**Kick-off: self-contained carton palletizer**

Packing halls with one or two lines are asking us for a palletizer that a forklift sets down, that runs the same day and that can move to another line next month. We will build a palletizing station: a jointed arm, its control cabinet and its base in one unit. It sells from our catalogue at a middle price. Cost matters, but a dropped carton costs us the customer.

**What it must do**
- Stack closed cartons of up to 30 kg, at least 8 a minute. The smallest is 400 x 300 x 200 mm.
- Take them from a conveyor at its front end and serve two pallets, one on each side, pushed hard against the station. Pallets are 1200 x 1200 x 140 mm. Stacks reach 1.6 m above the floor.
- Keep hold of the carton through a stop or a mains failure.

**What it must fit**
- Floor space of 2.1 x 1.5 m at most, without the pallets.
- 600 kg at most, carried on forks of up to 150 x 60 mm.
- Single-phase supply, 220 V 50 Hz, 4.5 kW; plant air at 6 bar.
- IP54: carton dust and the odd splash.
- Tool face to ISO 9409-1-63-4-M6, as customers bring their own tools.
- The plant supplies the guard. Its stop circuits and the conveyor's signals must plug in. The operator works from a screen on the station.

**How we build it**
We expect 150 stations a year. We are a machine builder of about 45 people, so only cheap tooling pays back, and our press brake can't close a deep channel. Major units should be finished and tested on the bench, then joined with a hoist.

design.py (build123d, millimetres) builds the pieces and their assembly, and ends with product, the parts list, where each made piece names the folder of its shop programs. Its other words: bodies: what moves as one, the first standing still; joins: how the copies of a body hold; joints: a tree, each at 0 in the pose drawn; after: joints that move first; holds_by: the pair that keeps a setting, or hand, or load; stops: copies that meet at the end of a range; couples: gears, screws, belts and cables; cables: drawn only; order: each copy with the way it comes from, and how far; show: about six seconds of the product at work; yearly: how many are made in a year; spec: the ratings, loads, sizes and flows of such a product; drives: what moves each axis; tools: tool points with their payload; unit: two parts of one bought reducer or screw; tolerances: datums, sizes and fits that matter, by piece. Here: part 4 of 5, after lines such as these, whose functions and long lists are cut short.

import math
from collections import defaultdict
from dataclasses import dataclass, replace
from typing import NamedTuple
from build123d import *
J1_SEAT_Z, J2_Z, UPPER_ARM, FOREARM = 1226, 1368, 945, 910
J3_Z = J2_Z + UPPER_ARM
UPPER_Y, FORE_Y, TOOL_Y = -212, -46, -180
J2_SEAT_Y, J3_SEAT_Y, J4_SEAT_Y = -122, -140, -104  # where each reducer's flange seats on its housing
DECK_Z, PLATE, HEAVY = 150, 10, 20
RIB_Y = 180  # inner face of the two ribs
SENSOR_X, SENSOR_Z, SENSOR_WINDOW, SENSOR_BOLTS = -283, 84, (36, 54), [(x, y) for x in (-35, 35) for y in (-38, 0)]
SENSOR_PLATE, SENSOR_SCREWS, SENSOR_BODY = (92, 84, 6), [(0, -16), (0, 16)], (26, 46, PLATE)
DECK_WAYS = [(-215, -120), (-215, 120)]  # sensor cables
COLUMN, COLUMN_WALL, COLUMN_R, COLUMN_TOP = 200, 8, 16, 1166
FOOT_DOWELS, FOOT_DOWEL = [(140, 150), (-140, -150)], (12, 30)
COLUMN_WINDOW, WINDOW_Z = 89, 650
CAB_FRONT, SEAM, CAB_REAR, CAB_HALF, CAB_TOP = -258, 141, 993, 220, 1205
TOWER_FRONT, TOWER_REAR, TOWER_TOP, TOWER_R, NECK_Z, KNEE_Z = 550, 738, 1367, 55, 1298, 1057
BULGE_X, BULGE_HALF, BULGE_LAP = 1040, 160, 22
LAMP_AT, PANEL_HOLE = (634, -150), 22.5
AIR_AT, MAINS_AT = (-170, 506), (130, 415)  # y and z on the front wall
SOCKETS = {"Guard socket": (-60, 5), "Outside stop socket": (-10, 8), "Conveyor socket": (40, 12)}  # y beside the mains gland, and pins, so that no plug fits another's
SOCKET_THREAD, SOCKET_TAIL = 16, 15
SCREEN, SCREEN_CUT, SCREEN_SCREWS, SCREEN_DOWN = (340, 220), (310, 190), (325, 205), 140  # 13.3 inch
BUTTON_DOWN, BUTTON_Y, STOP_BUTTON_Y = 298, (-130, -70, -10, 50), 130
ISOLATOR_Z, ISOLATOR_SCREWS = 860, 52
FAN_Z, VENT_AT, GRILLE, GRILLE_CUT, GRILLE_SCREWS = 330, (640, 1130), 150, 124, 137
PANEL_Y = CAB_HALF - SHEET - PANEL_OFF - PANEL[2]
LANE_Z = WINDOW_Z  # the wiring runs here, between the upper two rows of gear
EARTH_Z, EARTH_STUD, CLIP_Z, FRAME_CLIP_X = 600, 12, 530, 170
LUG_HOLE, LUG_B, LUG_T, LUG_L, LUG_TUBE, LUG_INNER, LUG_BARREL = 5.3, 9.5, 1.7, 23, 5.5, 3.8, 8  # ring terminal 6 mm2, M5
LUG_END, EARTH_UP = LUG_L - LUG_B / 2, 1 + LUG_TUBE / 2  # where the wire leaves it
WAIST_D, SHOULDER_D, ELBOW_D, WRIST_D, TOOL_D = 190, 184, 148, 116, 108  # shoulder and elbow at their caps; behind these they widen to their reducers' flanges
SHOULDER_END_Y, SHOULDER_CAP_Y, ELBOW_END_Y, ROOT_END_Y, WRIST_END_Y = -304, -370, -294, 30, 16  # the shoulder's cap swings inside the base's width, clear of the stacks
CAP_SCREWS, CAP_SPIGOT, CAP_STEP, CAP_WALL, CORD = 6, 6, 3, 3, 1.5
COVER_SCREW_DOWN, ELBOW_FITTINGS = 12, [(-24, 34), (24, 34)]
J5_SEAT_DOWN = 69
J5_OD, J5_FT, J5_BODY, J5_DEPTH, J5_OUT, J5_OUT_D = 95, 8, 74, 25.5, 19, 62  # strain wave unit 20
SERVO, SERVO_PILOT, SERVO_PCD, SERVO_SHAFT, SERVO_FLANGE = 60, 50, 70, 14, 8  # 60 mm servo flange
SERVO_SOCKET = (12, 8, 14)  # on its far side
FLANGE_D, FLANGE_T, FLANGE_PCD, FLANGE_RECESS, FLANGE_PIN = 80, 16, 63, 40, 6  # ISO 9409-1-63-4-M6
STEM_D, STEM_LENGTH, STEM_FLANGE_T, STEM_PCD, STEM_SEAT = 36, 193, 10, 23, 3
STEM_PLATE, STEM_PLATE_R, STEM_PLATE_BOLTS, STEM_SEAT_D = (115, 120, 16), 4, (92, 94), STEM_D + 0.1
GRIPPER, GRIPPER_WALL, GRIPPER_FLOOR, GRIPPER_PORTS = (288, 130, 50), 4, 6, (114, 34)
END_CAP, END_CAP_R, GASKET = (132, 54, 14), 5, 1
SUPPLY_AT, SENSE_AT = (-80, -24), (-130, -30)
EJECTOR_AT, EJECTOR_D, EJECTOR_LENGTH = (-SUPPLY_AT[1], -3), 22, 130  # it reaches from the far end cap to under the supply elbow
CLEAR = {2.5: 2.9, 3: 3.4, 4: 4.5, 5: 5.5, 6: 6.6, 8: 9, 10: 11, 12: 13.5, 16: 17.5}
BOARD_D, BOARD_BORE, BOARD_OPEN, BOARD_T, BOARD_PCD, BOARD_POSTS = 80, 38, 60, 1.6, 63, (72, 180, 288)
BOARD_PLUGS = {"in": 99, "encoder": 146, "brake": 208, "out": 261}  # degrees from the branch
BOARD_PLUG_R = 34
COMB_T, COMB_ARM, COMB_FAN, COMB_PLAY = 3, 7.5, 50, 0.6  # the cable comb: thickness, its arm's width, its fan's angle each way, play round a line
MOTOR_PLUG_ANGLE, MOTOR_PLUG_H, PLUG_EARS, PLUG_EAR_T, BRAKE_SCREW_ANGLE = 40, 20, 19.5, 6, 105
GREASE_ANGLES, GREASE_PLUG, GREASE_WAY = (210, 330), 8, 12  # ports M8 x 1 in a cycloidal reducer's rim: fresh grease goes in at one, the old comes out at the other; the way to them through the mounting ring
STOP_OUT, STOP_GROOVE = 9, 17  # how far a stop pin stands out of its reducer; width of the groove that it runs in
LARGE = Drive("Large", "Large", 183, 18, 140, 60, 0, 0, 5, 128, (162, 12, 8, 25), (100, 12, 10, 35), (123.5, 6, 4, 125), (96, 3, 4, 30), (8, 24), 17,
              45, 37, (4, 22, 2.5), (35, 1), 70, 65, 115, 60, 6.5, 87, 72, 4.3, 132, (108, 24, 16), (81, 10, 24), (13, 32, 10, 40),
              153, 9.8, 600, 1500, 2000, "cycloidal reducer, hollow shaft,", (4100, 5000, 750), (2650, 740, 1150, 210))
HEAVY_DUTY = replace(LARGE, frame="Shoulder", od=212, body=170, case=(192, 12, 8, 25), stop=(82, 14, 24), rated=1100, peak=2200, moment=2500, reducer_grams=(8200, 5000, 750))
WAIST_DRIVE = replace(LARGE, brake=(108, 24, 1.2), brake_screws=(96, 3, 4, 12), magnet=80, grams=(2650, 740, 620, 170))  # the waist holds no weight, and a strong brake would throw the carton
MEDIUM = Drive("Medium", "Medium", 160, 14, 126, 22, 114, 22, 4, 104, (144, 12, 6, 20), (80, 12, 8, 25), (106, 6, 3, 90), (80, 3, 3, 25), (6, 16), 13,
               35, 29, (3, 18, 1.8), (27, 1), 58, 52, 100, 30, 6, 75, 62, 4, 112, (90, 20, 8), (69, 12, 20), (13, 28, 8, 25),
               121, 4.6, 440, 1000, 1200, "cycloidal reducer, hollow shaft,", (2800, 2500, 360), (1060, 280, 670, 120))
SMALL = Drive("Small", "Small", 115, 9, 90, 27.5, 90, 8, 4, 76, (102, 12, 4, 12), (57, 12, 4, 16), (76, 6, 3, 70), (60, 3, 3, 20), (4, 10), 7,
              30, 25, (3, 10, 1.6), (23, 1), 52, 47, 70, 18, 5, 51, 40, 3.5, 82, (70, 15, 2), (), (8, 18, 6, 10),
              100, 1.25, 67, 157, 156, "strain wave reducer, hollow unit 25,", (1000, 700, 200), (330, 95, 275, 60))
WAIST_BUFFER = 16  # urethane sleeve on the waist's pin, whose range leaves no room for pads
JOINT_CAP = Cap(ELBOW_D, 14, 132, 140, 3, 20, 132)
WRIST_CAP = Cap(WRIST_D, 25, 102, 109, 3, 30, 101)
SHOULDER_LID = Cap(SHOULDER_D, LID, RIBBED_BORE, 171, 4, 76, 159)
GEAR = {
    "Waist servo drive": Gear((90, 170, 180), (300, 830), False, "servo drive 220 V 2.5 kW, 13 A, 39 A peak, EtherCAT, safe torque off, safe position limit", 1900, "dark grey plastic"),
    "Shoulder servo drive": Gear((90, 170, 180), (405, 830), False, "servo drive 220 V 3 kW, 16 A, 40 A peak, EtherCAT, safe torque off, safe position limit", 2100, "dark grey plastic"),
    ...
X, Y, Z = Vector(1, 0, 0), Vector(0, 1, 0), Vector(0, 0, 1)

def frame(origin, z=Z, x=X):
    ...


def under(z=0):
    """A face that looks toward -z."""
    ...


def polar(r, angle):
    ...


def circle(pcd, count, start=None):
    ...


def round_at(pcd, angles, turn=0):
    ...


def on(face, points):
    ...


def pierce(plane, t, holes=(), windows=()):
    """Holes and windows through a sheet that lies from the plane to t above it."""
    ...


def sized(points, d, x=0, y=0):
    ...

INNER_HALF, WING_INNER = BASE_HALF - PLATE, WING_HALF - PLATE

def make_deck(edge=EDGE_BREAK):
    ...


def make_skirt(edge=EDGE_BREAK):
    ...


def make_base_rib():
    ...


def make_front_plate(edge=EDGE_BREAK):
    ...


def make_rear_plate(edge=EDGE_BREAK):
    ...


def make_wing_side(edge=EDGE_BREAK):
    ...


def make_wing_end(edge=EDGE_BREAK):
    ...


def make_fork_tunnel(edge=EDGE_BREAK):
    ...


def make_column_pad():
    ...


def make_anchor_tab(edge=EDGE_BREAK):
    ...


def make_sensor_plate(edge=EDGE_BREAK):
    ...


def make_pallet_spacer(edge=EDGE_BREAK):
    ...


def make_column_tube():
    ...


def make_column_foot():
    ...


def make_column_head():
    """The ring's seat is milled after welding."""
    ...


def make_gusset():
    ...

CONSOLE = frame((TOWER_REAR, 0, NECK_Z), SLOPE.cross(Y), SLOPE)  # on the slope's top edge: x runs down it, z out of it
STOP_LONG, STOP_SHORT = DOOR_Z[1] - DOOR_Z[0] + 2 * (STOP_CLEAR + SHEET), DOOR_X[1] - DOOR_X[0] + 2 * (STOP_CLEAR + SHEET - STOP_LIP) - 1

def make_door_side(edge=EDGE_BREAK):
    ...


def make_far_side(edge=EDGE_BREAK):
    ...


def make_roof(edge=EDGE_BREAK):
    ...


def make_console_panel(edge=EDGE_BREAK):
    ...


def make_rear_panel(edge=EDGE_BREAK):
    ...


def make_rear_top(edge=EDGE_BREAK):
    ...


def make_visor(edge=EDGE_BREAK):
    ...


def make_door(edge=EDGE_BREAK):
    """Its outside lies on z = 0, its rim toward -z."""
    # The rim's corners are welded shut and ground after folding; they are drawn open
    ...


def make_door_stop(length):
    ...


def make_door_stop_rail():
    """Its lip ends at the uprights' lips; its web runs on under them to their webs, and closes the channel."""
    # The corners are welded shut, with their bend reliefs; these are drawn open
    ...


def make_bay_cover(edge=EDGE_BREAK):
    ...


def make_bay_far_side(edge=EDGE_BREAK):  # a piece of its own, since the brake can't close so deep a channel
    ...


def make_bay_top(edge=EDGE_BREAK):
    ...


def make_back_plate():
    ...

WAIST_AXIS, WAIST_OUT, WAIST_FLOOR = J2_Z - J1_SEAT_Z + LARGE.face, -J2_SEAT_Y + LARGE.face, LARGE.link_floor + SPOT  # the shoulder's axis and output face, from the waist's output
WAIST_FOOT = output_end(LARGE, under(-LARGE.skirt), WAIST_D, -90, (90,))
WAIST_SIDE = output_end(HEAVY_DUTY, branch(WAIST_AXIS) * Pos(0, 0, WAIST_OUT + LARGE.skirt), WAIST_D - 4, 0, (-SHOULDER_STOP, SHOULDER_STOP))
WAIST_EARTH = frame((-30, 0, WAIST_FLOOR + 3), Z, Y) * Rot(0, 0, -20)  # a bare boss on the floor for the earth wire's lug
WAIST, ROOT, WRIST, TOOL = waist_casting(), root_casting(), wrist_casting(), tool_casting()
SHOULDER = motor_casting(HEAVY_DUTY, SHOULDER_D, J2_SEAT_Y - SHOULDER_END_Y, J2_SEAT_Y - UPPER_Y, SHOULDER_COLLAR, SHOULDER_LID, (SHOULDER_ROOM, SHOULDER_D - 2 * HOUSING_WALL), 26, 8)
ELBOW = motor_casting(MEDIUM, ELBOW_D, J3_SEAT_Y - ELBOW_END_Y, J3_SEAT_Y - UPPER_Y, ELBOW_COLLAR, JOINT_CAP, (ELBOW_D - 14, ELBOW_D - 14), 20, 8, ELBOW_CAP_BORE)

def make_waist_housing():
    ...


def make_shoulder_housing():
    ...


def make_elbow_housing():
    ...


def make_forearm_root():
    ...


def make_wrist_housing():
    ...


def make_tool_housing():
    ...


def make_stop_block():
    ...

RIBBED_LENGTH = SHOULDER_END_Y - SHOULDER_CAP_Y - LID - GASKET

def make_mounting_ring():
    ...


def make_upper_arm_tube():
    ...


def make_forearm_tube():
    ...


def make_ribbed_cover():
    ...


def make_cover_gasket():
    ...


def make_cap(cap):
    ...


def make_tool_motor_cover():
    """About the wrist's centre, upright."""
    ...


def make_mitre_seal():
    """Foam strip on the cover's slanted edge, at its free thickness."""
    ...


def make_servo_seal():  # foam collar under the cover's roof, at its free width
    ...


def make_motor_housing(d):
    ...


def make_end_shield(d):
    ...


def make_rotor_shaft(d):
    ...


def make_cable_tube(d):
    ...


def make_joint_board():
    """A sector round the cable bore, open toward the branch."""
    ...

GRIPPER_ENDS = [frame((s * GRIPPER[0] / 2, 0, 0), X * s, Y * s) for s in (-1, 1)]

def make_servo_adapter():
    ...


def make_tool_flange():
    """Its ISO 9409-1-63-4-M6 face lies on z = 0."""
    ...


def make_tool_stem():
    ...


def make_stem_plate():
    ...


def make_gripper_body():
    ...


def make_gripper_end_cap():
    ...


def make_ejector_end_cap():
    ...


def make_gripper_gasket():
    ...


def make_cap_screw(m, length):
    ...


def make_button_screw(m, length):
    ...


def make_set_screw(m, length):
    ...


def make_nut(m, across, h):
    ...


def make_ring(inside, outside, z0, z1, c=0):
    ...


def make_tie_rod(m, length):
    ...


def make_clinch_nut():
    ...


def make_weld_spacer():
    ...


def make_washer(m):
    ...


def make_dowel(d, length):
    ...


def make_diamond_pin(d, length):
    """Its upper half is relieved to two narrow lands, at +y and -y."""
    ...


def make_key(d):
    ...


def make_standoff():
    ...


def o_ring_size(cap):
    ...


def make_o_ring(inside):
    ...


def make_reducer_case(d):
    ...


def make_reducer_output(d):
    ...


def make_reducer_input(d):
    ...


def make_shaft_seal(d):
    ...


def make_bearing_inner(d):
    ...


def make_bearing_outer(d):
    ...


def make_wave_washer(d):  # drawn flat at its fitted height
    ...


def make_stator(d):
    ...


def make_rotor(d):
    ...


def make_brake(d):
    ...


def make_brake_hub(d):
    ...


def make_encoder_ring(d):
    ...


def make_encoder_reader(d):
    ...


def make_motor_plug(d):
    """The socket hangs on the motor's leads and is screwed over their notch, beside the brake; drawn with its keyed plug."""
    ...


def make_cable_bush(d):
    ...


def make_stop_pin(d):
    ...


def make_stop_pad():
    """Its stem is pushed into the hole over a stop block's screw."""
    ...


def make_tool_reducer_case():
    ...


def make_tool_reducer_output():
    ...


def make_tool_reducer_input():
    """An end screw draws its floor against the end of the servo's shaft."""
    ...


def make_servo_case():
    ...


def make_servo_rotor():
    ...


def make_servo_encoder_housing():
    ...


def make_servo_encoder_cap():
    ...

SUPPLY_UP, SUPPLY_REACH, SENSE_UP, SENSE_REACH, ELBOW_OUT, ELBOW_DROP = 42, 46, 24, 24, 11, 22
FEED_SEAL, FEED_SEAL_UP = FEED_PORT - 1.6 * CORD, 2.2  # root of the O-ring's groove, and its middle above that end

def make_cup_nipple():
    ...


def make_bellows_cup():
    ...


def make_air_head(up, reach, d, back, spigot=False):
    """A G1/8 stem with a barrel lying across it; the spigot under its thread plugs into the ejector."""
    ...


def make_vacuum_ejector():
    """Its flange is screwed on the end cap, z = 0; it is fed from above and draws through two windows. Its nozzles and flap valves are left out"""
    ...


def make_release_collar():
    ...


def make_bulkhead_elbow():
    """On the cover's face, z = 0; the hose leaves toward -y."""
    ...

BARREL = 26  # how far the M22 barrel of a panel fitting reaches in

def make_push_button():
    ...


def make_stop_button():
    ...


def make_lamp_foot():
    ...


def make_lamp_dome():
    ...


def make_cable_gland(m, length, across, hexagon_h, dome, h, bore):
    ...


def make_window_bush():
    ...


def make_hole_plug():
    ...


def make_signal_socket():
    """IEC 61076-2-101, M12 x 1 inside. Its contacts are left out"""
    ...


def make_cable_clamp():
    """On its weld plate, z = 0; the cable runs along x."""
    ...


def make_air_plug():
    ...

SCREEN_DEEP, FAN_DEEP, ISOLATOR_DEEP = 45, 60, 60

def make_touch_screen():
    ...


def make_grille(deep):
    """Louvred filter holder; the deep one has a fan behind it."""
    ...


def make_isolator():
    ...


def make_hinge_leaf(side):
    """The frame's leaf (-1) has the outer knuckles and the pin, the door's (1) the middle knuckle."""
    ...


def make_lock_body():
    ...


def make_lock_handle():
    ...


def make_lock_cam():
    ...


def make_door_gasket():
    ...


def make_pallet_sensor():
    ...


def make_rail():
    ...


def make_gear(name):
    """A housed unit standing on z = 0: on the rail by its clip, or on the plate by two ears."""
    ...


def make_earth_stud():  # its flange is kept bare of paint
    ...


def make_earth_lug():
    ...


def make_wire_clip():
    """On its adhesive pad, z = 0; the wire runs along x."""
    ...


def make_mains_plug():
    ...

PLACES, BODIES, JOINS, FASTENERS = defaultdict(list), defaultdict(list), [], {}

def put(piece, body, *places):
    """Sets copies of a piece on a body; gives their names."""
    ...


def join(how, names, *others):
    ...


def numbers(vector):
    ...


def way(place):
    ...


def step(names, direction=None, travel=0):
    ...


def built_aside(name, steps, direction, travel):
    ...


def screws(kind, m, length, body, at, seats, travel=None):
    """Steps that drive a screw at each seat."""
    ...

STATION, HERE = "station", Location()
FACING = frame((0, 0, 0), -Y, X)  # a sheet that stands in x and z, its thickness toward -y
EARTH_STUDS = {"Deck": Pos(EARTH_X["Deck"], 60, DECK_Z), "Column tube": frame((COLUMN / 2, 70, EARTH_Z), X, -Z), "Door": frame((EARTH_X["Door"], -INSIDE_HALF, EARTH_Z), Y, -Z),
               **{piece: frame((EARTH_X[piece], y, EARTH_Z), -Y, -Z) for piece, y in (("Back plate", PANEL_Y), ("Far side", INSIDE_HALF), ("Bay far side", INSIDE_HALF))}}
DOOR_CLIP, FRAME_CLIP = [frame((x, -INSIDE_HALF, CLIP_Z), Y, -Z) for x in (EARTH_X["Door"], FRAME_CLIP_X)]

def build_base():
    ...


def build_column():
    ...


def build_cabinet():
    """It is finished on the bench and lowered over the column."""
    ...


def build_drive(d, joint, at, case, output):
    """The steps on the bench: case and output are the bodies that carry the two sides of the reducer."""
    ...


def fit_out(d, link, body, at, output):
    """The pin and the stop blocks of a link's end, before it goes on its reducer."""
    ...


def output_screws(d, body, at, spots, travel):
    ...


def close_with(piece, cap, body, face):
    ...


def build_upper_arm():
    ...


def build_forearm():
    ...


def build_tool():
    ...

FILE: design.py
def build_waist():
    housing = put("Waist housing", "waist", WAIST_AT)
    parts = [step(housing), *fit_out(LARGE, housing, "waist", WAIST_AT, WAIST_FOOT), *fit_out(HEAVY_DUTY, housing, "waist", WAIST_AT, WAIST_SIDE)]
    steps = build_drive(WAIST_DRIVE, "waist", J1, STATION, "waist") + built_aside("waist housing", parts, Z, 40) + output_screws(LARGE, "waist", WAIST_AT, WAIST_FOOT.spots, 230)
    earth = WAIST_AT * WAIST_EARTH
    steps += [step(put(part, "waist", earth * Pos(0, 0, z)), Z, 230) for part, z in (("Earth lug", 0), ("Earth lock washer", LUG_T))]
    return steps + screws("Cap screw", 5, 12, "waist", earth, [Pos(0, 0, LUG_T + 1.2)], 230)


def build_arm():
    steps = build_waist() + build_upper_arm() + build_forearm() + build_tool()
    cover = J2 * SHOULDER.ends[2].face * Pos(0, 0, GASKET)
    steps += [step(put("Cover gasket", "upper arm", J2 * SHOULDER.ends[2].face), -Y, 100)]
    steps += [step(put("Ribbed cover", "upper arm", cover), -Y, 100), *close_with("Shoulder lid", SHOULDER_LID, "upper arm", cover * Pos(0, 0, RIBBED_LENGTH))]
    for body, face in (("upper arm", J3 * ELBOW.ends[2].face), ("forearm", ROOT_AT * ROOT.ends[2].face), *[("waist", WAIST_AT * end.face) for end in WAIST.ends[2:]]):
        steps += close_with("Joint cap", JOINT_CAP, body, face)
    return steps + close_with("Wrist cap", WRIST_CAP, "forearm", J4 * WRIST.ends[2].face)


J1, J2, J3, J4 = frame((0, 0, J1_SEAT_Z), -Z, X), frame((0, J2_SEAT_Y, J2_Z), -Y, Z), frame((0, J3_SEAT_Y, J3_Z), -Y, -Z), frame((-FOREARM, J4_SEAT_Y, J3_Z), Y, X)
WAIST_AT, ROOT_AT = frame((0, 0, J1_SEAT_Z - LARGE.face), Z, -Y), frame((0, J3_SEAT_Y - MEDIUM.face, J3_Z), Y, -X)
TOOL_AT, CENTRE = frame((-FOREARM, J4_SEAT_Y + SMALL.face, J3_Z), -Y, -Z), Pos(-FOREARM, TOOL_Y, J3_Z)
J5 = CENTRE * Pos(0, 0, -J5_SEAT_DOWN)
FLANGE_AT = J5 * under(-J5_OUT - FLANGE_T)
GRIPPER_AT = Pos(FLANGE_AT.position) * Pos(0, 0, STEM_SEAT - STEM_LENGTH - STEM_PLATE[2] - GRIPPER[2] / 2)
EJECTOR_SEAT = GRIPPER_AT * GRIPPER_ENDS[0] * Pos(*EJECTOR_AT, GASKET + END_CAP[2])
AIR_ELBOWS = on(CENTRE * Pos(0, -TOOL_D / 2 - 0.5, 0) * FACING, ELBOW_FITTINGS)
SENSORS = [frame((SENSOR_X, s * (INNER_HALF - SENSOR_PLATE[2]), SENSOR_Z), Y * s, X * -s) for s in (-1, 1)]
AIR_INLET, MAINS_INLET = [frame((CAB_FRONT, *point), -X, Y) for point in (AIR_AT, MAINS_AT)]
SIGNAL_INLETS = [frame((CAB_FRONT, y, MAINS_AT[1]), -X, Y) for y, _ in SOCKETS.values()]
MAINS_PLUG = frame((-180, 315, DECK_Z + 25), X, Y)
MOTORS, KEYS = {}, {"Large": "Large key", "Medium": "Medium key", "Small": "Key"}

ORDER = build_base() + build_column() + build_cabinet() + build_arm()
ORDER += [step(join("rests", put("Mains plug", STATION, MAINS_PLUG), ["Deck-1"]), Z, 60)]


# ================================================================ harness
# The bundle runs free through each bore, and fills half of it at most. Its twist ends at the column's window, at a comb behind the bores of shoulder, elbow and wrist, and in the wrist's branch.
#   Waist: 170 degrees on 0.68 m up the column, 250 a metre. Shoulder: 95 on 0.3 m, 320 a metre. Elbow: 150 on 1 m, through one wide sweep and along the forearm, 150 a metre. The cables are made for 360.
#   The wrist has only 0.16 m for its 180 degrees, which no sheathed cable bears. So the wrist's and the tool's cables lose their sheaths in the branch, and go on as loose, finely stranded cores and pairs:
#   the twist shears a pair by 2.4%, less than the 2.8% that the whole cable is made for, and the polyurethane air tubes 6 x 4 by 6%, a quarter of what kinks them. They fill a quarter of that bore.
# The ties at these places, the boots on the sheaths' ends, and the duct that holds the wires of the back plate, are left out
BEND, SWEEP = 3.1, 45  # bend radius in cable diameters; that of the sweep in the forearm's root
LINES = {"waist": 11.5, "shoulder": 11.5, "elbow": 10, "wrist": 9, "tool": 9, "air": 6, "sense": 6, "bus": 5.5, "earth": 4}  # diameters
CORE, PAIR, BUNCH, SHEATH_END = 1.7, 2.4, 6.6, 60  # a core of 0.5 mm2, a screened pair, four and three of them together; where they begin, before the wrist's motor
LOOSE = [(CORE, "green", (0, 0)), *zip((PAIR, CORE) * 3, ("grey", "black") * 3, circle(BUNCH - PAIR, 6))]  # earth in the middle, pairs and phases round it
BORE_LANES = {"Large": {"shoulder": (-10, -0.5), "elbow": (1.5, 7.5), "wrist": (1.5, -11), "tool": (11, -2.5), "air": (11, 6.5), "sense": (2, -2), "bus": (-7.5, -10.5), "earth": (8, -8.5)},
              "Medium": {"wrist": (1, 7), "tool": (2.5, -6.5), "air": (8.5, 1), "sense": (-6.5, -5.5), "bus": (-7.5, 3)},
              "Small": {"tool": (0, -5.5), "air": (1.5, 5.5), "sense": (-5.5, 2)}}
WALL_LANES = {  # between drive and housing: degrees from the branch; how far under the cap the line turns; its place along the barrel in the arm's tube
    "Large": {"elbow": (6, 5, 23), "wrist": (-11, 8, 37), "tool": (-2, 6, 31), "air": (22, 17, 19), "sense": (-46, 6, -2), "bus": (15, 0, 0)},
    "Medium": {"elbow": (-34, 11, -16), "wrist": (23, 0, 25), "tool": (-47, 1, -3), "air": (15, 1, -34), "sense": (-7, 2, -6), "bus": (57, 1, 4)},
    "Small": {"wrist": (10, 17, 0), "tool": (-25, 6, -18), "air": (-13, 0, -15), "sense": (-38, 0, -10), "bus": (-4, 0, 0)}}
ROOF = {"Large": J2_SEAT_Y - SHOULDER_CAP_Y - CAP_WALL, "Medium": J3_SEAT_Y - ELBOW_END_Y + JOINT_CAP.height - CAP_WALL, "Small": WRIST_END_Y - J4_SEAT_Y + WRIST_CAP.height - CAP_WALL}  # the inside of each cap
WALL_GAP, WINDOW_SPREAD = 0.4, 1.7  # between a line and motor or cap; how the bundle spreads in the column's window
WAIST_LANES = {"waist": (-14, 31), "bus": (-32, 18)}  # the waist's own leads in that window, beside the bundle; they don't twist


def thickness(d, wire):
    return BUNCH if d is SMALL and wire in ("wrist", "tool") else LINES[wire]


def make_cable_comb(d):
    """On two of the board's posts. Each line has its own hole, so that the bundle's twist doesn't reach the loops and plugs behind it."""
    r, post = BOARD_PCD / 2, BOARD_POSTS[0]
    with BuildPart() as comb:
        with BuildSketch():
            Circle(r)
            Polygon((0, 0), *round_at(4 * BOARD_PCD, (-COMB_FAN, COMB_FAN)), align=None, mode=Mode.INTERSECT)
            Circle(BOARD_BORE / 2 - 0.5)
            SlotArc(CenterArc((0, 0), r, -post, 2 * post), COMB_ARM)
        extrude(amount=COMB_T)
        lines = [(x, y, thickness(d, wire) + COMB_PLAY) for wire, (x, y) in BORE_LANES[d.size].items() if wire != "earth"]
        pierce(Plane.XY, COMB_T, lines + sized(round_at(BOARD_PCD, (-post, post)), CLEAR[3]))
    return comb.part


def spot(at, x, y, z):
    return (at * Pos(x, y, z)).position


def cable(d, finish, *corners_, radius=None):
    """A cable along straight runs between corners (body, point), bent round at each; a corner's third value is its own radius."""
    points = [Vector(corner[1]) for corner in corners_]
    runs = [b - a for a, b in zip(points, points[1:])]
    turns = [0] + [math.tan(math.radians(u.get_angle(v)) / 2) for u, v in zip(runs, runs[1:])] + [0]
    through = [(corners_[0][0], points[0], runs[0])]
    for k in range(1, len(runs)):
        body, p, u, v = corners_[k][0], points[k], runs[k - 1].normalized(), runs[k].normalized()
        if turns[k] < 0.01:
            through.append((body, p, v))
            continue
        r = min(*corners_[k][2:] or [radius or BEND * d], runs[k - 1].length / (turns[k - 1] + turns[k]), runs[k].length / (turns[k] + turns[k + 1]))
        middle = [(body, p + (v - u).normalized() * (r * (math.hypot(1, turns[k]) - 1)), u + v)] * (turns[k] > 0.5)
        through += [(body, p - u * (r * turns[k]), u), *middle, (body, p + v * (r * turns[k]), v)]
    through.append((corners_[-1][0], points[-1], runs[-1]))
    kept = [a for a, b in zip(through, through[1:]) if (a[1] - b[1]).length > 0.8] + through[-1:]
    return {"d": d, "finish": finish, "through": [[body, [round(c, 2) for c in p], numbers(u.normalized())] for body, p, u in kept]}


def on_body(body, *points):
    return [(body, p) for p in points]


def loose_cores(*corners_):
    """The cores and pairs of a cable without its sheath, side by side along one way."""
    through, side, frames = cable(BUNCH, "", *corners_, radius=2 * BUNCH)["through"], Z, []
    for _, point, along in through:
        side = (side - Vector(along) * side.dot(Vector(along))).normalized()
        frames.append(frame(point, along, side))
    for d, colour, (x, y) in LOOSE:
        yield {"d": d, "finish": f"{colour} plastic", "through": [[body, [round(c, 2) for c in spot(at, x, y, 0)], along] for (body, _, along), at in zip(through, frames)]}


def loop_z(d, wire):
    """Where a line turns round under the cap."""
    return ROOF[d.size] - WALL_GAP - thickness(d, wire) / 2 - (WALL_LANES[d.size][wire][1] if wire in WALL_LANES[d.size] else 0)


def in_bore(d, at, wire, case, output):
    """From the output face through the comb to the turn behind it."""
    x, y = BORE_LANES[d.size][wire]
    return [(output, spot(at, x, y, d.face + 14)), (case, spot(at, x, y, d.back)), (case, spot(at, x, y, loop_z(d, wire)))]


def by_wall(d, at, casting, wire, body):
    """From the turn behind the board, along the drive, to the bend into the arm's tube."""
    angle, _, shift = WALL_LANES[d.size][wire]
    x, y = polar(d.can / 2 + WALL_GAP + thickness(d, wire) / 2, angle)
    return on_body(body, spot(at, x, y, loop_z(d, wire)), spot(at, x, y, casting.ends[1].face.position.Z + shift))


def plug_at(d, at, plug):
    """The motor's plug, or one on the board."""
    return spot(at, *polar(d.plug_r, MOTOR_PLUG_ANGLE), d.brake_z + MOTOR_PLUG_H) if plug == "motor" else spot(at, *polar(BOARD_PLUG_R, BOARD_PLUGS[plug]), d.board_z + BOARD_T + 1)


def to_plug(d, at, wire, plug, body):
    """Down from the turn into a plug."""
    end = plug_at(d, at, plug)
    return on_body(body, end + way(at) * (loop_z(d, wire) - way(at).dot(end - at.position)), end)


def terminal(name, along=0, depth=30):
    """A terminal on the face that a unit of the back plate turns to the wiring lane."""
    gear = GEAR[name]
    return Vector(gear.at[0] + along, PANEL_Y - depth, gear.at[1] + math.copysign(gear.size[1] / 2, LANE_Z - gear.at[1]))


def level(point, z):
    return Vector(point.X, point.Y, z)


def up_the_column(start, x, y, window):
    """window: the line's place in it, across and up."""
    across, z = window[0], WINDOW_Z + window[1]
    return on_body(STATION, *start, level(start[-1], z), (COLUMN / 2 + 50, across, z), (COLUMN / 2 - COLUMN_WALL, across, z), (x, y, z))


def through_waist(wire):
    a, b = BORE_LANES["Large"][wire]
    return [(STATION, (-b, a, J1_SEAT_Z - LARGE.back)), ("waist", (-b, a, J1_SEAT_Z - LARGE.face - 14)), ("waist", (-b, a, J2_Z + a))] + in_bore(LARGE, J2, wire, "upper arm", "waist")


def through_upper_arm(wire):
    return by_wall(LARGE, J2, SHOULDER, wire, "upper arm") + by_wall(MEDIUM, J3, ELBOW, wire, "upper arm")[::-1]


def through_forearm(wire):
    """Out of the elbow's bore, in one sweep into the tube, and free along it."""
    bore = in_bore(MEDIUM, J3, wire, "upper arm", "forearm")[::-1]
    x, _, z = bore[-1][1]
    wall = by_wall(SMALL, J4, WRIST, wire, "forearm")[::-1]
    sweep, branch_ = Vector(x, FORE_Y + x, z), wall[0][1]
    return bore + [("forearm", sweep, SWEEP), ("forearm", branch_ + (sweep - branch_).normalized() * SHEATH_END)] + wall


def through_wrist(wire):
    bore = in_bore(SMALL, J4, wire, "forearm", "wrist")[::-1]
    x, _, z = bore[-1][1] - CENTRE.position
    if wire not in ("air", "sense"):
        return bore + [("wrist", spot(CENTRE, x, SERVO / 2 + SERVO_SOCKET[1], z))]
    side, (far, up) = math.copysign(1, x), ELBOW_FITTINGS[1]
    return bore + on_body("wrist", *[spot(CENTRE, *p) for p in ((x, 47, z), (side * 35, 28, z), (side * 35, -21, up - 4), (side * (far + 1), -41.5, up))])


def arm_run(start, wire, legs):
    a, b = BORE_LANES["Large"][wire]
    return up_the_column(start, -b, a, (WINDOW_SPREAD * a, -WINDOW_SPREAD * b)) + [corner for leg in (through_waist, through_upper_arm, through_forearm, through_wrist)[:legs] for corner in leg(wire)]


def short_leads(d, at, body):
    """Phases, earth and thermistor go through the notch to the motor's socket, and the encoder's first channel round the board's rim; its second channel and the brake go to their plugs on the board."""
    socket = at * Rot(0, 0, MOTOR_PLUG_ANGLE)
    yield cable(3, "black plastic", *on_body(body, spot(socket, d.lead_r - 1.5, 0, d.can_end - 6), spot(socket, d.brake[0] / 2 + 3, 0, d.brake_z)))
    start, z = BOARD_PLUGS["encoder"] - 10, d.back + 8.5
    round_board = [spot(at, *polar(r, angle), h) for r, angle, h in ((d.ring_d / 2 + 11.5, start, d.back + 4), (44, start - 4, d.back + 5), (44, 110, z), (44, 85, z))]
    yield cable(2, "grey plastic", *on_body(body, *round_board, *[spot(socket, *p) for p in ((d.plug_r - 2, d.plug[1] / 2 + 8, z), (d.plug_r, d.plug[1] / 2 + 8, d.brake_z + 11), (d.plug_r, d.plug[1] / 2, d.brake_z + 11))]))
    for plug, r, z in (("encoder", d.ring_d / 2 + 11.5, d.back + 3.5), ("brake", (d.magnet or d.brake[0]) / 2, d.back - 3)):
        angle, out, top = BOARD_PLUGS[plug], max(BOARD_D / 2 + 3, r + 7), d.board_z + BOARD_T + 16
        yield cable(2, "grey plastic", *on_body(body, *[spot(at, *polar(radius, angle), h) for radius, h in ((r, z), (out + 2, z), (out + 2, top), (BOARD_PLUG_R - 2, top), (BOARD_PLUG_R - 2, d.board_z + BOARD_T + 1))]))


def arm_cables():
    power = {joint: [terminal(f"{joint.capitalize()} servo drive", 8, 120)] for joint in MOTORS}
    bus, air = [terminal("Motion controller", along, 120) for along in (-60, -45)], GEAR["Valve block"]
    orange, violet = "#d9741c plastic", "#5c3d8f plastic"
    for wire, finish, start, plug in (("waist", orange, power["waist"], "motor"), ("bus", violet, bus[:1], "in")):
        end = plug_at(LARGE, J1, plug)
        yield cable(LINES[wire], finish, *up_the_column(start, end.X, end.Y, WAIST_LANES[wire]), (STATION, end))
    yield cable(LINES["shoulder"], orange, *arm_run(power["shoulder"], "shoulder", 1), *to_plug(LARGE, J2, "shoulder", "motor", "upper arm"))
    yield cable(LINES["elbow"], orange, *arm_run(power["elbow"], "elbow", 2), *to_plug(MEDIUM, J3, "elbow", "motor", "upper arm"))
    for wire, onward in (("wrist", to_plug(SMALL, J4, "wrist", "motor", "forearm")), ("tool", through_wrist("tool"))):
        *sheathed, corner, turn = arm_run(power[wire], wire, 3)
        yield cable(LINES[wire], orange, *sheathed)
        yield from loose_cores(sheathed[-1], corner, turn, *onward)
    for wire, along in (("air", -25), ("sense", -5)):
        port = Vector(air.at[0] + along, PANEL_Y - air.size[2], air.at[1])
        yield cable(LINES[wire], "#2f6fc4 plastic", *arm_run([port, port - Y * 90], wire, 4))
    yield cable(LINES["bus"], violet, *arm_run(bus[1:], "bus", 1), *to_plug(LARGE, J2, "bus", "in", "upper arm"))
    yield cable(LINES["bus"], violet, *to_plug(LARGE, J2, "bus", "out", "upper arm")[::-1], *through_upper_arm("bus"), *to_plug(MEDIUM, J3, "bus", "in", "upper arm"))
    yield cable(LINES["bus"], violet, *to_plug(MEDIUM, J3, "bus", "out", "upper arm")[::-1], *through_forearm("bus"), *to_plug(SMALL, J4, "bus", "in", "forearm"))
    a, b = BORE_LANES["Large"]["earth"]
    lug, arch = WAIST_AT * WAIST_EARTH, WAIST_AT.position.Z + WAIST_FLOOR + 50
    rise = spot(lug, LUG_END + 14, 0, LUG_TUBE / 2)
    yield cable(LINES["earth"], "green plastic", *arm_run([terminal("Terminal block", -8, 68)], "earth", 0), *through_waist("earth")[:2],
                *on_body("waist", (-b, a, arch), level(rise, arch), rise, spot(lug, LUG_END, 0, LUG_TUBE / 2)), radius=20)
    for d, at, body in ((WAIST_DRIVE, J1, STATION), (LARGE, J2, "upper arm"), (MEDIUM, J3, "upper arm"), (SMALL, J4, "forearm")):
        yield from short_leads(d, at, body)


def hoses():
    """Both loop round the stem, so that the gripper can turn."""
    top = GRIPPER_AT.position.Z + GRIPPER[2] / 2 - J3_Z
    left, right = [spot(at, 0, -ELBOW_DROP, ELBOW_OUT) for at in AIR_ELBOWS]
    for start, hanging, lying in (
            (right, [(24, -66, -25), (4, -68, -105), (-22, -60, -200)], [(-44, -30, top + 50), (-30, 42, top + 46), (62, 42, top + 44), (62, SUPPLY_AT[1], top + SUPPLY_UP), (SUPPLY_AT[0] + SUPPLY_REACH, SUPPLY_AT[1], top + SUPPLY_UP)]),
            (left, [(-24, -66, -8), (-5, -66, -48), (-5, -68, -105), (-32, -62, -195)], [(-52, -30, top + 72), (-40, 54, top + 56), (108, 54, top + 34), (108, -46, top + 26), (-72, -46, top + SENSE_UP),
                                                                                         (SENSE_AT[0] + SENSE_REACH + 10, SENSE_AT[1], top + SENSE_UP), (SENSE_AT[0] + SENSE_REACH, SENSE_AT[1], top + SENSE_UP)])):
        yield cable(8, "#d8d4cb plastic", ("wrist", start), *on_body("wrist", *[spot(CENTRE, *p) for p in hanging[:-1]]), *on_body("tool", *[spot(CENTRE, *p) for p in hanging[-1:] + lying]), radius=60)


COIL_AT, COIL, COIL_TURNS = (-445, 20), (158, 195), 4


def cabinet_cables():
    def wire(d, finish, *points):
        return cable(d, finish, *on_body(STATION, *points))

    def link(d, finish, a, b, lift=0):
        return wire(d, finish, a, level(a, LANE_Z + lift), level(b, LANE_Z + lift), b)

    def from_fuses(k, row, b, lift):
        (x, z), deep = GEAR["Drive fuses"].at, GEAR["Drive fuses"].size[2]
        a = Vector(x + 18 * (k - 2), PANEL_Y - deep, z + 25 * row)
        out = a - Y * (75 - 15 * row)
        return wire(8, black, a, out, level(out, LANE_Z + lift), level(b, LANE_Z + lift), b)

    def from_console(point, b, lift, d=4):
        bend = point - way(CONSOLE) * 60
        return wire(d, "grey plastic", point, bend, Vector(bend.X, min(bend.Y, 20), LANE_Z + lift), level(b, LANE_Z + lift), b)

    black, blue, network, earth = "black rubber", "#274b9f plastic", "light grey plastic", "green plastic"
    gland, isolator = MAINS_INLET.position, Vector(BULGE_X - ISOLATOR_DEEP, 0, ISOLATOR_Z)
    coil = [(COIL_AT[0] + (COIL[0] - 1.4 * k) * math.cos(a) / 0.93, COIL_AT[1] + (COIL[1] - 1.4 * k) * math.sin(a) / 0.93, DECK_Z + 6.5 + 0.55 * k)
            for k in range(8 * COIL_TURNS + 2) for a in [math.radians(135 + 45 * k)]]
    inside = [(COLUMN - 55, gland.Y, gland.Z), (COLUMN + 20, -20, gland.Z - 20), (BULGE_X - 150, -20, gland.Z - 20), (BULGE_X - 150, -12, ISOLATOR_Z), isolator - Y * 12]
    yield cable(12, black, *on_body(STATION, MAINS_PLUG.position, MAINS_PLUG.position - X * 200, *coil, (-490, -15, 185), (-475, 125, 210), gland - X * 55, gland - X * 27, *inside), radius=200)
    breaker = terminal("Circuit breaker", 8, 55)
    yield wire(9, black, isolator + Y * 12, isolator + Y * 12 - X * 50, (930, 60, LANE_Z), level(breaker, LANE_Z), breaker)
    for a, b, lift in ((terminal("Circuit breaker", -8, 25), terminal("Mains filter", 20, 20), -45), (terminal("Mains filter", -20, 45), terminal("First contactor", 12, 45), -35),
                       (terminal("First contactor", 10, 70), terminal("Second contactor", -10, 70), -65), (terminal("Second contactor", 10, 60), terminal("Terminal block", 10, 60), -75)):
        yield link(8, black, a, b, lift)
    for k, joint in enumerate(("Waist", "Shoulder", "Elbow", "Wrist", "Tool")):
        drive = f"{joint} servo drive"
        yield from_fuses(k, -1, terminal(drive, 12, 25), 30 + 9 * k)
        before = terminal(f"{('Shoulder', 'Elbow', 'Wrist', 'Tool')[k]} servo drive", -18, 140) if k < 4 else terminal("Safety relay", -12, 35)
        yield link(4, blue, before, terminal(drive, -6, 105), 60)
        yield link(4, network, terminal(drive, -6, 90), terminal(("Shoulder servo drive", "Elbow servo drive", "Wrist servo drive", "Tool servo drive", "Motion controller")[k], -16, 70), 72)
    yield from_fuses(2, 1, terminal("Terminal block", -20, 25), -55)
    yield link(6, black, terminal("Shoulder servo drive", -30, 45), terminal("Braking resistor", 15, 20), -20)
    yield link(8, black, terminal("Mains filter", 0, 32), terminal("Power supply", 15, 30), -15)
    (x, z), (_, high, deep) = GEAR["Buffer module"].at, GEAR["Buffer module"].size
    for d, along, end, lift in ((5, 0, terminal("Power supply", -20, 60), -35), (5, -25, terminal("Circuit protector", 0, 25), -25), (4, 25, terminal("Motion controller", 20, 20), -10)):  # in, out, its contact
        front = Vector(x + along, PANEL_Y - deep, z - high / 2 + 25)
        yield wire(d, blue, front, front - Y * 30, level(front - Y * 30, LANE_Z + lift), level(end, LANE_Z + lift), end)
    for along, depth, end, lift in ((-10, 45, terminal("Motion controller", 40, 50), 0), (-10, 65, terminal("Safety relay", 15, 50), -68),  # controller; brakes
                                    (10, 65, terminal("Safety relay", 10, 90), -60), (10, 45, terminal("Tool servo drive", 16, 140), 15),  # relay and coils; the drives' logic
                                    (-10, 85, terminal("Motion controller", -70, 95), 25)):  # joint boards
        yield link(4, blue, terminal("Circuit protector", along, depth), end, lift)
    yield link(4, blue, terminal("Safety relay", -15, 80), terminal("First contactor", -12, 82), -75)
    yield link(4, blue, terminal("Safety relay", -5, 70), terminal("Second contactor", 0, 84), -55)
    yield link(4, blue, terminal("Safety relay", 5, 50), terminal("Motion controller", -10, 40), 20)
    yield link(4, blue, terminal("Motion controller", -40, 30), terminal("Valve block", -35, 30), 10)
    incoming, bar = isolator - Y * 12 + Z * 10, terminal("Terminal block", 0, 40)  # the mains cable's third core, and the earth bar
    yield wire(4, earth, incoming, incoming - X * 30, level(incoming - X * 30, EARTH_Z), level(bar, EARTH_Z), bar)
    for k, (piece, at) in enumerate(EARTH_STUDS.items()):
        up, end = EARTH_UP, terminal("Terminal block", 8, 12 + 9 * k)
        if piece == "Door":  # it hangs in a loop between two clips
            loop = [(0, 0, up), (40, 0, up), (110, 0, 48)]
            run = on_body("door", spot(at, LUG_END, 0, up), *[spot(DOOR_CLIP, *p) for p in loop]) + on_body(STATION, *[spot(FRAME_CLIP, *p) for p in (*loop[::-1], (-35, 0, up), (CLIP_Z - EARTH_Z, 0, 48))])
        else:
            run = on_body(STATION, *[spot(at, *p) for p in ((LUG_END, 0, up), (LUG_END + 30, 0, up), (LUG_END + 30, 0, EARTH_Z - DECK_Z if piece == "Deck" else 45))])
        yield cable(4, earth, *run, *on_body(STATION, level(end, EARTH_Z), end))
    yield from_console(spot(CONSOLE, SCREEN_DOWN, 0, -SCREEN_DEEP), terminal("Motion controller", 10, 130), 45, 6)
    for k, (y, end) in enumerate(zip(BUTTON_Y, (terminal("Motion controller", 30, 130), terminal("Motion controller", 42, 130), terminal("Safety relay", -12, 105), terminal("Safety relay", 0, 105)))):
        yield from_console(spot(CONSOLE, BUTTON_DOWN, y, -BARREL), end, 35 - 8 * k)
    yield from_console(spot(CONSOLE, BUTTON_DOWN, STOP_BUTTON_Y, -BARREL), terminal("Safety relay", 10, 105), -25)
    lamp, fan = Vector(*LAMP_AT, TOWER_TOP - BARREL), Vector(BULGE_X - FAN_DEEP, 58, FAN_Z + 52)
    yield wire(4, "grey plastic", lamp, level(lamp, LANE_Z + 55), level(terminal("Motion controller", -25, 140), LANE_Z + 55), terminal("Motion controller", -25, 140))
    yield wire(4, blue, fan, fan - X * 50, (fan.X - 50, 70, LANE_Z - 40), level(terminal("Circuit protector", 10, 85), LANE_Z - 40), terminal("Circuit protector", 10, 85))
    for k, (at, (x, y)) in enumerate(zip(SENSORS, DECK_WAYS)):
        back, into, end = spot(at, 0, 0, SENSOR_PLATE[2]), math.copysign(RIB_Y - 30, y), terminal("Motion controller", 60 + 10 * k, 100)
        yield wire(4, black, back, (SENSOR_X, into, SENSOR_Z), (x, y, SENSOR_Z), (x, y, 470), (COLUMN, y, 470), (COLUMN + 100, 0, LANE_Z - 8 * k), level(end, LANE_Z - 8 * k), end)
    for k, (at, end) in enumerate(zip(SIGNAL_INLETS, (terminal("Safety relay", -4, 20), terminal("Safety relay", 8, 20), terminal("Motion controller", 55, 75)))):  # round the column, on the door's side
        back, y, z = at.position + X * SOCKET_TAIL, 9 * k - COLUMN + 50, LANE_Z - 28 - 8 * k
        turn = back + X * (60 + 15 * k)
        yield wire(6, "grey plastic", back, turn, (turn.X, y, back.Z), (COLUMN, y, back.Z), (COLUMN + 130, -30, z), level(end, z), end)
    valve, regulator = [Vector(GEAR[name].at[0], PANEL_Y - GEAR[name].size[2], GEAR[name].at[1]) for name in ("Valve block", "Filter regulator")]
    inlet = AIR_INLET.position + X * BARREL
    yield wire(10, "#2f6fc4 plastic", inlet, (COLUMN + 50, inlet.Y, inlet.Z), (regulator.X + 15, -60, regulator.Z), (regulator.X + 15, regulator.Y, regulator.Z))
    yield wire(8, "#2f6fc4 plastic", regulator - X * 15, regulator - X * 15 - Y * 50, valve + X * 25 - Y * 50, valve + X * 25)


def copies(piece, shape):
    return [place * shape for place in PLACES[piece]]


if __name__ == "__main__":
    assembly = Compound(children=[
        *copies("Deck", make_deck()),  # Deck
        *copies("Front plate", make_front_plate()),  # Front plate
        *copies("Base rib", make_base_rib()),  # Base rib
        *copies("Column pad", make_column_pad()),  # Column pad
        *copies("Rear plate", make_rear_plate()),  # Rear plate
        *copies("Skirt", make_skirt()),  # Skirt
        *copies("Fork tunnel", make_fork_tunnel()),  # Fork tunnel
        *copies("Wing side", make_wing_side()),  # Wing side
        *copies("Wing end", make_wing_end()),  # Wing end
        *copies("Pallet spacer", make_pallet_spacer()),  # Pallet spacer
        *copies("Earth stud", make_earth_stud()),  # Earth stud
        *copies("Earth lug", make_earth_lug()),  # Earth lug
        *copies("Earth lock washer", make_ring(5.1, 9.2, 0, 1.2)),  # Earth lock washer
        *copies("Earth nut", make_nut(5, 8, 4.7)),  # Earth nut
        *copies("Sensor cable gland", make_cable_gland(12, 8, 15, 3.5, 16.8, 22, 6.5)),  # Sensor cable gland
        *copies("Anchor tab", make_anchor_tab()),  # Anchor tab
        *copies("Lock nut", make_nut(12, 18, 6)),  # Lock nut
        *copies("Sensor plate", make_sensor_plate()),  # Sensor plate
        *copies("Pallet sensor", make_pallet_sensor()),  # Pallet sensor
        *copies("Column foot", make_column_foot()),  # Column foot
        *copies("Column tube", make_column_tube()),  # Column tube
        *copies("Gusset", make_gusset()),  # Gusset
        *copies("Column head", make_column_head()),  # Column head
        *copies("Mains cable clamp", make_cable_clamp()),  # Mains cable clamp
        *copies("Window bush", make_window_bush()),  # Window bush
        *copies("Mounting ring", make_mounting_ring()),  # Mounting ring
        *copies("Far side", make_far_side()),  # Far side
        *copies("Weld spacer", make_weld_spacer()),  # Weld spacer
        *copies("Door side", make_door_side()),  # Door side

        *copies("Door stop upright", make_door_stop(STOP_LONG)),  # Door stop upright
        *copies("Door stop rail", make_door_stop_rail()),  # Door stop rail
        *copies("Roof", make_roof()),  # Roof
        *copies("Console panel", make_console_panel()),  # Console panel
        *copies("Rear panel", make_rear_panel()),  # Rear panel
        *copies("Rear top", make_rear_top()),  # Rear top
        *copies("Visor", make_visor()),  # Visor
        *copies("Wire clip", make_wire_clip()),  # Wire clip
        *copies("Dome lamp lens", make_lamp_dome()),  # Dome lamp lens
        *copies("Dome lamp foot", make_lamp_foot()),  # Dome lamp foot
        *copies("Panel nut", make_nut(22, 27, 5)),  # Panel nut
        *copies("Touch screen", make_touch_screen()),  # Touch screen
        *copies("Start button", make_push_button()),  # Start button
        *copies("Pause button", make_push_button()),  # Pause button
        *copies("Reset button", make_push_button()),  # Reset button
        *copies("Brake release button", make_push_button()),  # Brake release button
        *copies("Emergency stop button", make_stop_button()),  # Emergency stop button
        *copies("Isolator", make_isolator()),  # Isolator
        *copies("Filter fan", make_grille(FAN_DEEP)),  # Filter fan
        *copies("Outlet filter", make_grille(20)),  # Outlet filter
        *copies("Bay cover", make_bay_cover()),  # Bay cover
        *copies("Bay far side", make_bay_far_side()),  # Bay far side
        *copies("Bay top", make_bay_top()),  # Bay top
        *copies("Clinch nut", make_clinch_nut()),  # Clinch nut
        *copies("Air inlet", make_air_plug()),  # Air inlet
        *copies("Cable gland", make_cable_gland(20, 8, 25, 6.5, 25, 27, 12)),  # Cable gland
        *copies("Gland nut", make_nut(20, 26, 6)),  # Gland nut
        *copies("Guard socket", make_signal_socket()),  # Guard socket
        *copies("Outside stop socket", make_signal_socket()),  # Outside stop socket
        *copies("Conveyor socket", make_signal_socket()),  # Conveyor socket
        *copies("Socket nut", make_nut(SOCKET_THREAD, 19, 3)),  # Socket nut
        *copies("Key hole plug", make_hole_plug()),  # Key hole plug
        *copies("Back plate", make_back_plate()),  # Back plate
        *copies("Mounting rail", make_rail()),  # Mounting rail
        *copies("Braking resistor", make_gear("Braking resistor")),  # Braking resistor
        *copies("Waist servo drive", make_gear("Waist servo drive")),  # Waist servo drive
        *copies("Valve block", make_gear("Valve block")),  # Valve block
        *copies("Shoulder servo drive", make_gear("Shoulder servo drive")),  # Shoulder servo drive
        *copies("Mains filter", make_gear("Mains filter")),  # Mains filter
        *copies("Elbow servo drive", make_gear("Elbow servo drive")),  # Elbow servo drive
        *copies("Circuit protector", make_gear("Circuit protector")),  # Circuit protector
        *copies("Filter regulator", make_gear("Filter regulator")),  # Filter regulator
        *copies("Terminal block", make_gear("Terminal block")),  # Terminal block
        *copies("Wrist servo drive", make_gear("Wrist servo drive")),  # Wrist servo drive
        *copies("Second contactor", make_gear("Second contactor")),  # Second contactor
        *copies("Drive fuses", make_gear("Drive fuses")),  # Drive fuses
        *copies("Tool servo drive", make_gear("Tool servo drive")),  # Tool servo drive
        *copies("First contactor", make_gear("First contactor")),  # First contactor
        *copies("Safety relay", make_gear("Safety relay")),  # Safety relay
        *copies("Power supply", make_gear("Power supply")),  # Power supply
        *copies("Buffer module", make_gear("Buffer module")),  # Buffer module
        *copies("Motion controller", make_gear("Motion controller")),  # Motion controller
        *copies("Circuit breaker", make_gear("Circuit breaker")),  # Circuit breaker
        *copies("Door gasket", make_door_gasket()),  # Door gasket
        *copies("Door", make_door()),  # Door
        *copies("Hinge door leaf", make_hinge_leaf(1)),  # Hinge door leaf
        *copies("Hinge frame leaf", make_hinge_leaf(-1)),  # Hinge frame leaf
        *copies("Lock handle", make_lock_handle()),  # Lock handle
        *copies("Lock body", make_lock_body()),  # Lock body
        *copies("Lock cam", make_lock_cam()),  # Lock cam
        *copies("Large reducer case", make_reducer_case(LARGE)),  # Large reducer case
        *copies("Large reducer output", make_reducer_output(LARGE)),  # Large reducer output
        *copies("Large reducer input", make_reducer_input(LARGE)),  # Large reducer input
        *copies("Large reducer seal", make_shaft_seal(LARGE)),  # Large reducer seal
        *copies("Large stop pin", make_stop_pin(LARGE)),  # Large stop pin
        *copies("Large stop buffer", make_ring(LARGE.stop[1], WAIST_BUFFER, 0, STOP_OUT)),  # Large stop buffer
        *copies("Grease plug", make_set_screw(GREASE_PLUG, GREASE_PLUG)),  # Grease plug
        *copies("Large motor housing", make_motor_housing(LARGE)),  # Large motor housing
        *copies("Large shaft seal", make_shaft_seal(LARGE)),  # Large shaft seal
        *copies("Large face O-ring", make_o_ring(LARGE.face_seal)),  # Large face O-ring
        *copies("Large motor stator", make_stator(LARGE)),  # Large motor stator
        *copies("Large rotor shaft", make_rotor_shaft(LARGE)),  # Large rotor shaft
        *copies("Large motor rotor", make_rotor(LARGE)),  # Large motor rotor
        *copies("Large key", make_key(LARGE)),  # Large key
        *copies("Large bearing inner ring", make_bearing_inner(LARGE)),  # Large bearing inner ring
        *copies("Large bearing outer ring", make_bearing_outer(LARGE)),  # Large bearing outer ring
        *copies("Large wave washer", make_wave_washer(LARGE)),  # Large wave washer
        *copies("Large end shield", make_end_shield(LARGE)),  # Large end shield
        *copies("Large tie rod", make_tie_rod(*LARGE.ties[2:])),  # Large tie rod
        *copies("Large tie rod nut", make_nut(4, 7, 5)),  # Large tie rod nut
        *copies("Large motor plug", make_motor_plug(LARGE)),  # Large motor plug
        *copies("Large brake", make_brake(LARGE)),  # Large brake
        *copies("Large brake hub", make_brake_hub(LARGE)),  # Large brake hub
        *copies("Waist brake", make_brake(WAIST_DRIVE)),  # Waist brake
        *copies("Waist brake hub", make_brake_hub(WAIST_DRIVE)),  # Waist brake hub
        *copies("Large encoder ring", make_encoder_ring(LARGE)),  # Large encoder ring
        *copies("Large encoder reader", make_encoder_reader(LARGE)),  # Large encoder reader
        *copies("Standoff", make_standoff()),  # Standoff
        *copies("Joint board", make_joint_board()),  # Joint board
        *copies("Large cable tube", make_cable_tube(LARGE)),  # Large cable tube
        *copies("Large cable bush", make_cable_bush(LARGE)),  # Large cable bush
        *copies("Large cable comb", make_cable_comb(LARGE)),  # Large cable comb
        *copies("Waist housing", make_waist_housing()),  # Waist housing
        *copies("Stop block", make_stop_block()),  # Stop block
        *copies("Stop pad", make_stop_pad()),  # Stop pad
        *copies("Shoulder housing", make_shoulder_housing()),  # Shoulder housing
        *copies("Upper arm tube", make_upper_arm_tube()),  # Upper arm tube
        *copies("Elbow housing", make_elbow_housing()),  # Elbow housing
        *copies("Shoulder reducer case", make_reducer_case(HEAVY_DUTY)),  # Shoulder reducer case
        *copies("Shoulder reducer output", make_reducer_output(HEAVY_DUTY)),  # Shoulder reducer output
        *copies("Shoulder reducer input", make_reducer_input(HEAVY_DUTY)),  # Shoulder reducer input
        *copies("Shoulder reducer seal", make_shaft_seal(HEAVY_DUTY)),  # Shoulder reducer seal
        *copies("Shoulder stop pin", make_stop_pin(HEAVY_DUTY)),  # Shoulder stop pin
        *copies("Medium reducer case", make_reducer_case(MEDIUM)),  # Medium reducer case
        *copies("Medium reducer output", make_reducer_output(MEDIUM)),  # Medium reducer output
        *copies("Medium reducer input", make_reducer_input(MEDIUM)),  # Medium reducer input
        *copies("Medium reducer seal", make_shaft_seal(MEDIUM)),  # Medium reducer seal
        *copies("Medium stop pin", make_stop_pin(MEDIUM)),  # Medium stop pin
        *copies("Medium motor housing", make_motor_housing(MEDIUM)),  # Medium motor housing
        *copies("Medium shaft seal", make_shaft_seal(MEDIUM)),  # Medium shaft seal
        *copies("Medium face O-ring", make_o_ring(MEDIUM.face_seal)),  # Medium face O-ring
        *copies("Medium motor stator", make_stator(MEDIUM)),  # Medium motor stator
        *copies("Medium rotor shaft", make_rotor_shaft(MEDIUM)),  # Medium rotor shaft
        *copies("Medium motor rotor", make_rotor(MEDIUM)),  # Medium motor rotor
        *copies("Medium key", make_key(MEDIUM)),  # Medium key
        *copies("Medium bearing inner ring", make_bearing_inner(MEDIUM)),  # Medium bearing inner ring
        *copies("Medium bearing outer ring", make_bearing_outer(MEDIUM)),  # Medium bearing outer ring
        *copies("Medium wave washer", make_wave_washer(MEDIUM)),  # Medium wave washer
        *copies("Medium end shield", make_end_shield(MEDIUM)),  # Medium end shield
        *copies("Medium tie rod", make_tie_rod(*MEDIUM.ties[2:])),  # Medium tie rod
        *copies("Medium tie rod nut", make_nut(3, 5.5, 4)),  # Medium tie rod nut
        *copies("Medium motor plug", make_motor_plug(MEDIUM)),  # Medium motor plug
        *copies("Medium brake", make_brake(MEDIUM)),  # Medium brake
        *copies("Medium brake hub", make_brake_hub(MEDIUM)),  # Medium brake hub
        *copies("Medium encoder ring", make_encoder_ring(MEDIUM)),  # Medium encoder ring
        *copies("Medium encoder reader", make_encoder_reader(MEDIUM)),  # Medium encoder reader
        *copies("Medium cable tube", make_cable_tube(MEDIUM)),  # Medium cable tube
        *copies("Medium cable bush", make_cable_bush(MEDIUM)),  # Medium cable bush
        *copies("Medium cable comb", make_cable_comb(MEDIUM)),  # Medium cable comb
        *copies("Forearm root", make_forearm_root()),  # Forearm root
        *copies("Forearm tube", make_forearm_tube()),  # Forearm tube
        *copies("Wrist housing", make_wrist_housing()),  # Wrist housing
        *copies("Small reducer case", make_reducer_case(SMALL)),  # Small reducer case
        *copies("Small reducer output", make_reducer_output(SMALL)),  # Small reducer output
        *copies("Small reducer input", make_reducer_input(SMALL)),  # Small reducer input
        *copies("Small reducer seal", make_shaft_seal(SMALL)),  # Small reducer seal
        *copies("Small motor housing", make_motor_housing(SMALL)),  # Small motor housing
        *copies("Small shaft seal", make_shaft_seal(SMALL)),  # Small shaft seal
        *copies("Small face O-ring", make_o_ring(SMALL.face_seal)),  # Small face O-ring
        *copies("Small motor stator", make_stator(SMALL)),  # Small motor stator
        *copies("Small rotor shaft", make_rotor_shaft(SMALL)),  # Small rotor shaft
        *copies("Small motor rotor", make_rotor(SMALL)),  # Small motor rotor
        *copies("Key", make_key(SMALL)),  # Key
        *copies("Small bearing inner ring", make_bearing_inner(SMALL)),  # Small bearing inner ring
        *copies("Small bearing outer ring", make_bearing_outer(SMALL)),  # Small bearing outer ring
        *copies("Small wave washer", make_wave_washer(SMALL)),  # Small wave washer
        *copies("Small end shield", make_end_shield(SMALL)),  # Small end shield
        *copies("Small motor plug", make_motor_plug(SMALL)),  # Small motor plug
        *copies("Small brake", make_brake(SMALL)),  # Small brake
        *copies("Small brake hub", make_brake_hub(SMALL)),  # Small brake hub
        *copies("Small encoder ring", make_encoder_ring(SMALL)),  # Small encoder ring
        *copies("Small encoder reader", make_encoder_reader(SMALL)),  # Small encoder reader
        *copies("Small cable tube", make_cable_tube(SMALL)),  # Small cable tube
        *copies("Small cable bush", make_cable_bush(SMALL)),  # Small cable bush
        *copies("Small cable comb", make_cable_comb(SMALL)),  # Small cable comb
        *copies("Tool housing", make_tool_housing()),  # Tool housing
        *copies("Tool reducer input", make_tool_reducer_input()),  # Tool reducer input
        *copies("Tool reducer output", make_tool_reducer_output()),  # Tool reducer output
        *copies("Tool reducer case", make_tool_reducer_case()),  # Tool reducer case
        *copies("Servo adapter", make_servo_adapter()),  # Servo adapter
        *copies("Tool servo motor", make_servo_case()),  # Tool servo motor
        *copies("Tool servo rotor", make_servo_rotor()),  # Tool servo rotor
        *copies("Tool servo encoder housing", make_servo_encoder_housing()),  # Tool servo encoder housing
        *copies("Tool servo encoder cap", make_servo_encoder_cap()),  # Tool servo encoder cap
        *copies("Tool motor cover", make_tool_motor_cover()),  # Tool motor cover
        *copies("Heat-set insert", make_ring(3, 4, -4, 0)),  # Heat-set insert
        *copies("Air elbow", make_bulkhead_elbow()),  # Air elbow
        *copies("Elbow nut", make_nut(12, 14, 4)),  # Elbow nut
        *copies("Servo seal", make_servo_seal()),  # Servo seal
        *copies("Mitre seal", make_mitre_seal()),  # Mitre seal
        *copies("Tool flange", make_tool_flange()),  # Tool flange
        *copies("Dowel pin", make_ring(0, FLANGE_PIN, 0, 12, 0.4)),  # Dowel pin
        *copies("Tool stem", make_tool_stem()),  # Tool stem
        *copies("Stem plate", make_stem_plate()),  # Stem plate
        *copies("Gripper body", make_gripper_body()),  # Gripper body
        *copies("Gripper gasket", make_gripper_gasket()),  # Gripper gasket
        *copies("Ejector end cap", make_ejector_end_cap()),  # Ejector end cap
        *copies("Gripper end cap", make_gripper_end_cap()),  # Gripper end cap
        *copies("Vacuum ejector", make_vacuum_ejector()),  # Vacuum ejector
        *copies("Suction cup nipple", make_cup_nipple()),  # Suction cup nipple
        *copies("Bellows suction cup", make_bellows_cup()),  # Bellows suction cup
        *copies("Sensing elbow", make_air_head(SENSE_UP, SENSE_REACH, 16, 9)),  # Sensing elbow
        *copies("Sensing elbow collar", make_release_collar()),  # Sensing elbow collar
        *copies("Supply elbow", make_air_head(SUPPLY_UP, SUPPLY_REACH, 18, 10, spigot=True)),  # Supply elbow
        *copies("Supply elbow collar", make_release_collar()),  # Supply elbow collar
        *copies("Feed O-ring", make_o_ring(FEED_SEAL)),  # Feed O-ring
        *copies("Cover gasket", make_cover_gasket()),  # Cover gasket
        *copies("Ribbed cover", make_ribbed_cover()),  # Ribbed cover
        *copies("Shoulder lid", make_cap(SHOULDER_LID)),  # Shoulder lid
        *copies("Shoulder lid O-ring", make_o_ring(o_ring_size(SHOULDER_LID))),  # Shoulder lid O-ring
        *copies("Tie rod", make_tie_rod(SHOULDER_LID.thread, SHOULDER_LID.screw)),  # Tie rod
        *copies("Tie rod nut", make_nut(4, 7, 3.2)),  # Tie rod nut
        *copies("Joint cap", make_cap(JOINT_CAP)),  # Joint cap
        *copies("Joint cap O-ring", make_o_ring(o_ring_size(JOINT_CAP))),  # Joint cap O-ring
        *copies("Wrist cap", make_cap(WRIST_CAP)),  # Wrist cap
        *copies("Wrist cap O-ring", make_o_ring(o_ring_size(WRIST_CAP))),  # Wrist cap O-ring
        *copies("Mains plug", make_mains_plug()),  # Mains plug
        *copies("Diamond pin 4x10", make_diamond_pin(*SMALL.dowel)),  # Diamond pin 4x10
        *copies("Diamond pin 6x16", make_diamond_pin(*MEDIUM.dowel)),  # Diamond pin 6x16
        *copies("Diamond pin 8x24", make_diamond_pin(*LARGE.dowel)),  # Diamond pin 8x24
        *copies("Dowel pin 12x30", make_dowel(*FOOT_DOWEL)),  # Dowel pin 12x30
        *copies("Washer M8", make_washer(8)),  # Washer M8
        *copies("Washer M10", make_washer(10)),  # Washer M10
        *copies("Washer M12", make_washer(12)),  # Washer M12
        *copies("Set screw M3x4 with thread lock", make_set_screw(3, 4)),  # Set screw M3x4 with thread lock
        *copies("Button screw M4x8 with locking patch", make_button_screw(4, 8)),  # Button screw M4x8 with locking patch
        *copies("Button screw M5x8 with locking patch", make_button_screw(5, 8)),  # Button screw M5x8 with locking patch
        *copies("Button screw M5x10 with locking patch", make_button_screw(5, 10)),  # Button screw M5x10 with locking patch
        *copies("Button screw M6x12 with locking patch", make_button_screw(6, 12)),  # Button screw M6x12 with locking patch
        *copies("Button screw M6x16 with locking patch", make_button_screw(6, 16)),  # Button screw M6x16 with locking patch
        *copies("Cap screw M2.5x12 with thread lock", make_cap_screw(2.5, 12)),  # Cap screw M2.5x12 with thread lock
        *copies("Cap screw M3x8 with thread lock", make_cap_screw(3, 8)),  # Cap screw M3x8 with thread lock
        *copies("Cap screw M3x10 with thread lock", make_cap_screw(3, 10)),  # Cap screw M3x10 with thread lock
        *copies("Cap screw M3x12 with thread lock", make_cap_screw(3, 12)),  # Cap screw M3x12 with thread lock
        *copies("Cap screw M3x20 with thread lock", make_cap_screw(3, 20)),  # Cap screw M3x20 with thread lock
        *copies("Cap screw M3x25 with thread lock", make_cap_screw(3, 25)),  # Cap screw M3x25 with thread lock
        *copies("Cap screw M3x30 with thread lock", make_cap_screw(3, 30)),  # Cap screw M3x30 with thread lock
        *copies("Cap screw M3x70 with thread lock", make_cap_screw(3, 70)),  # Cap screw M3x70 with thread lock
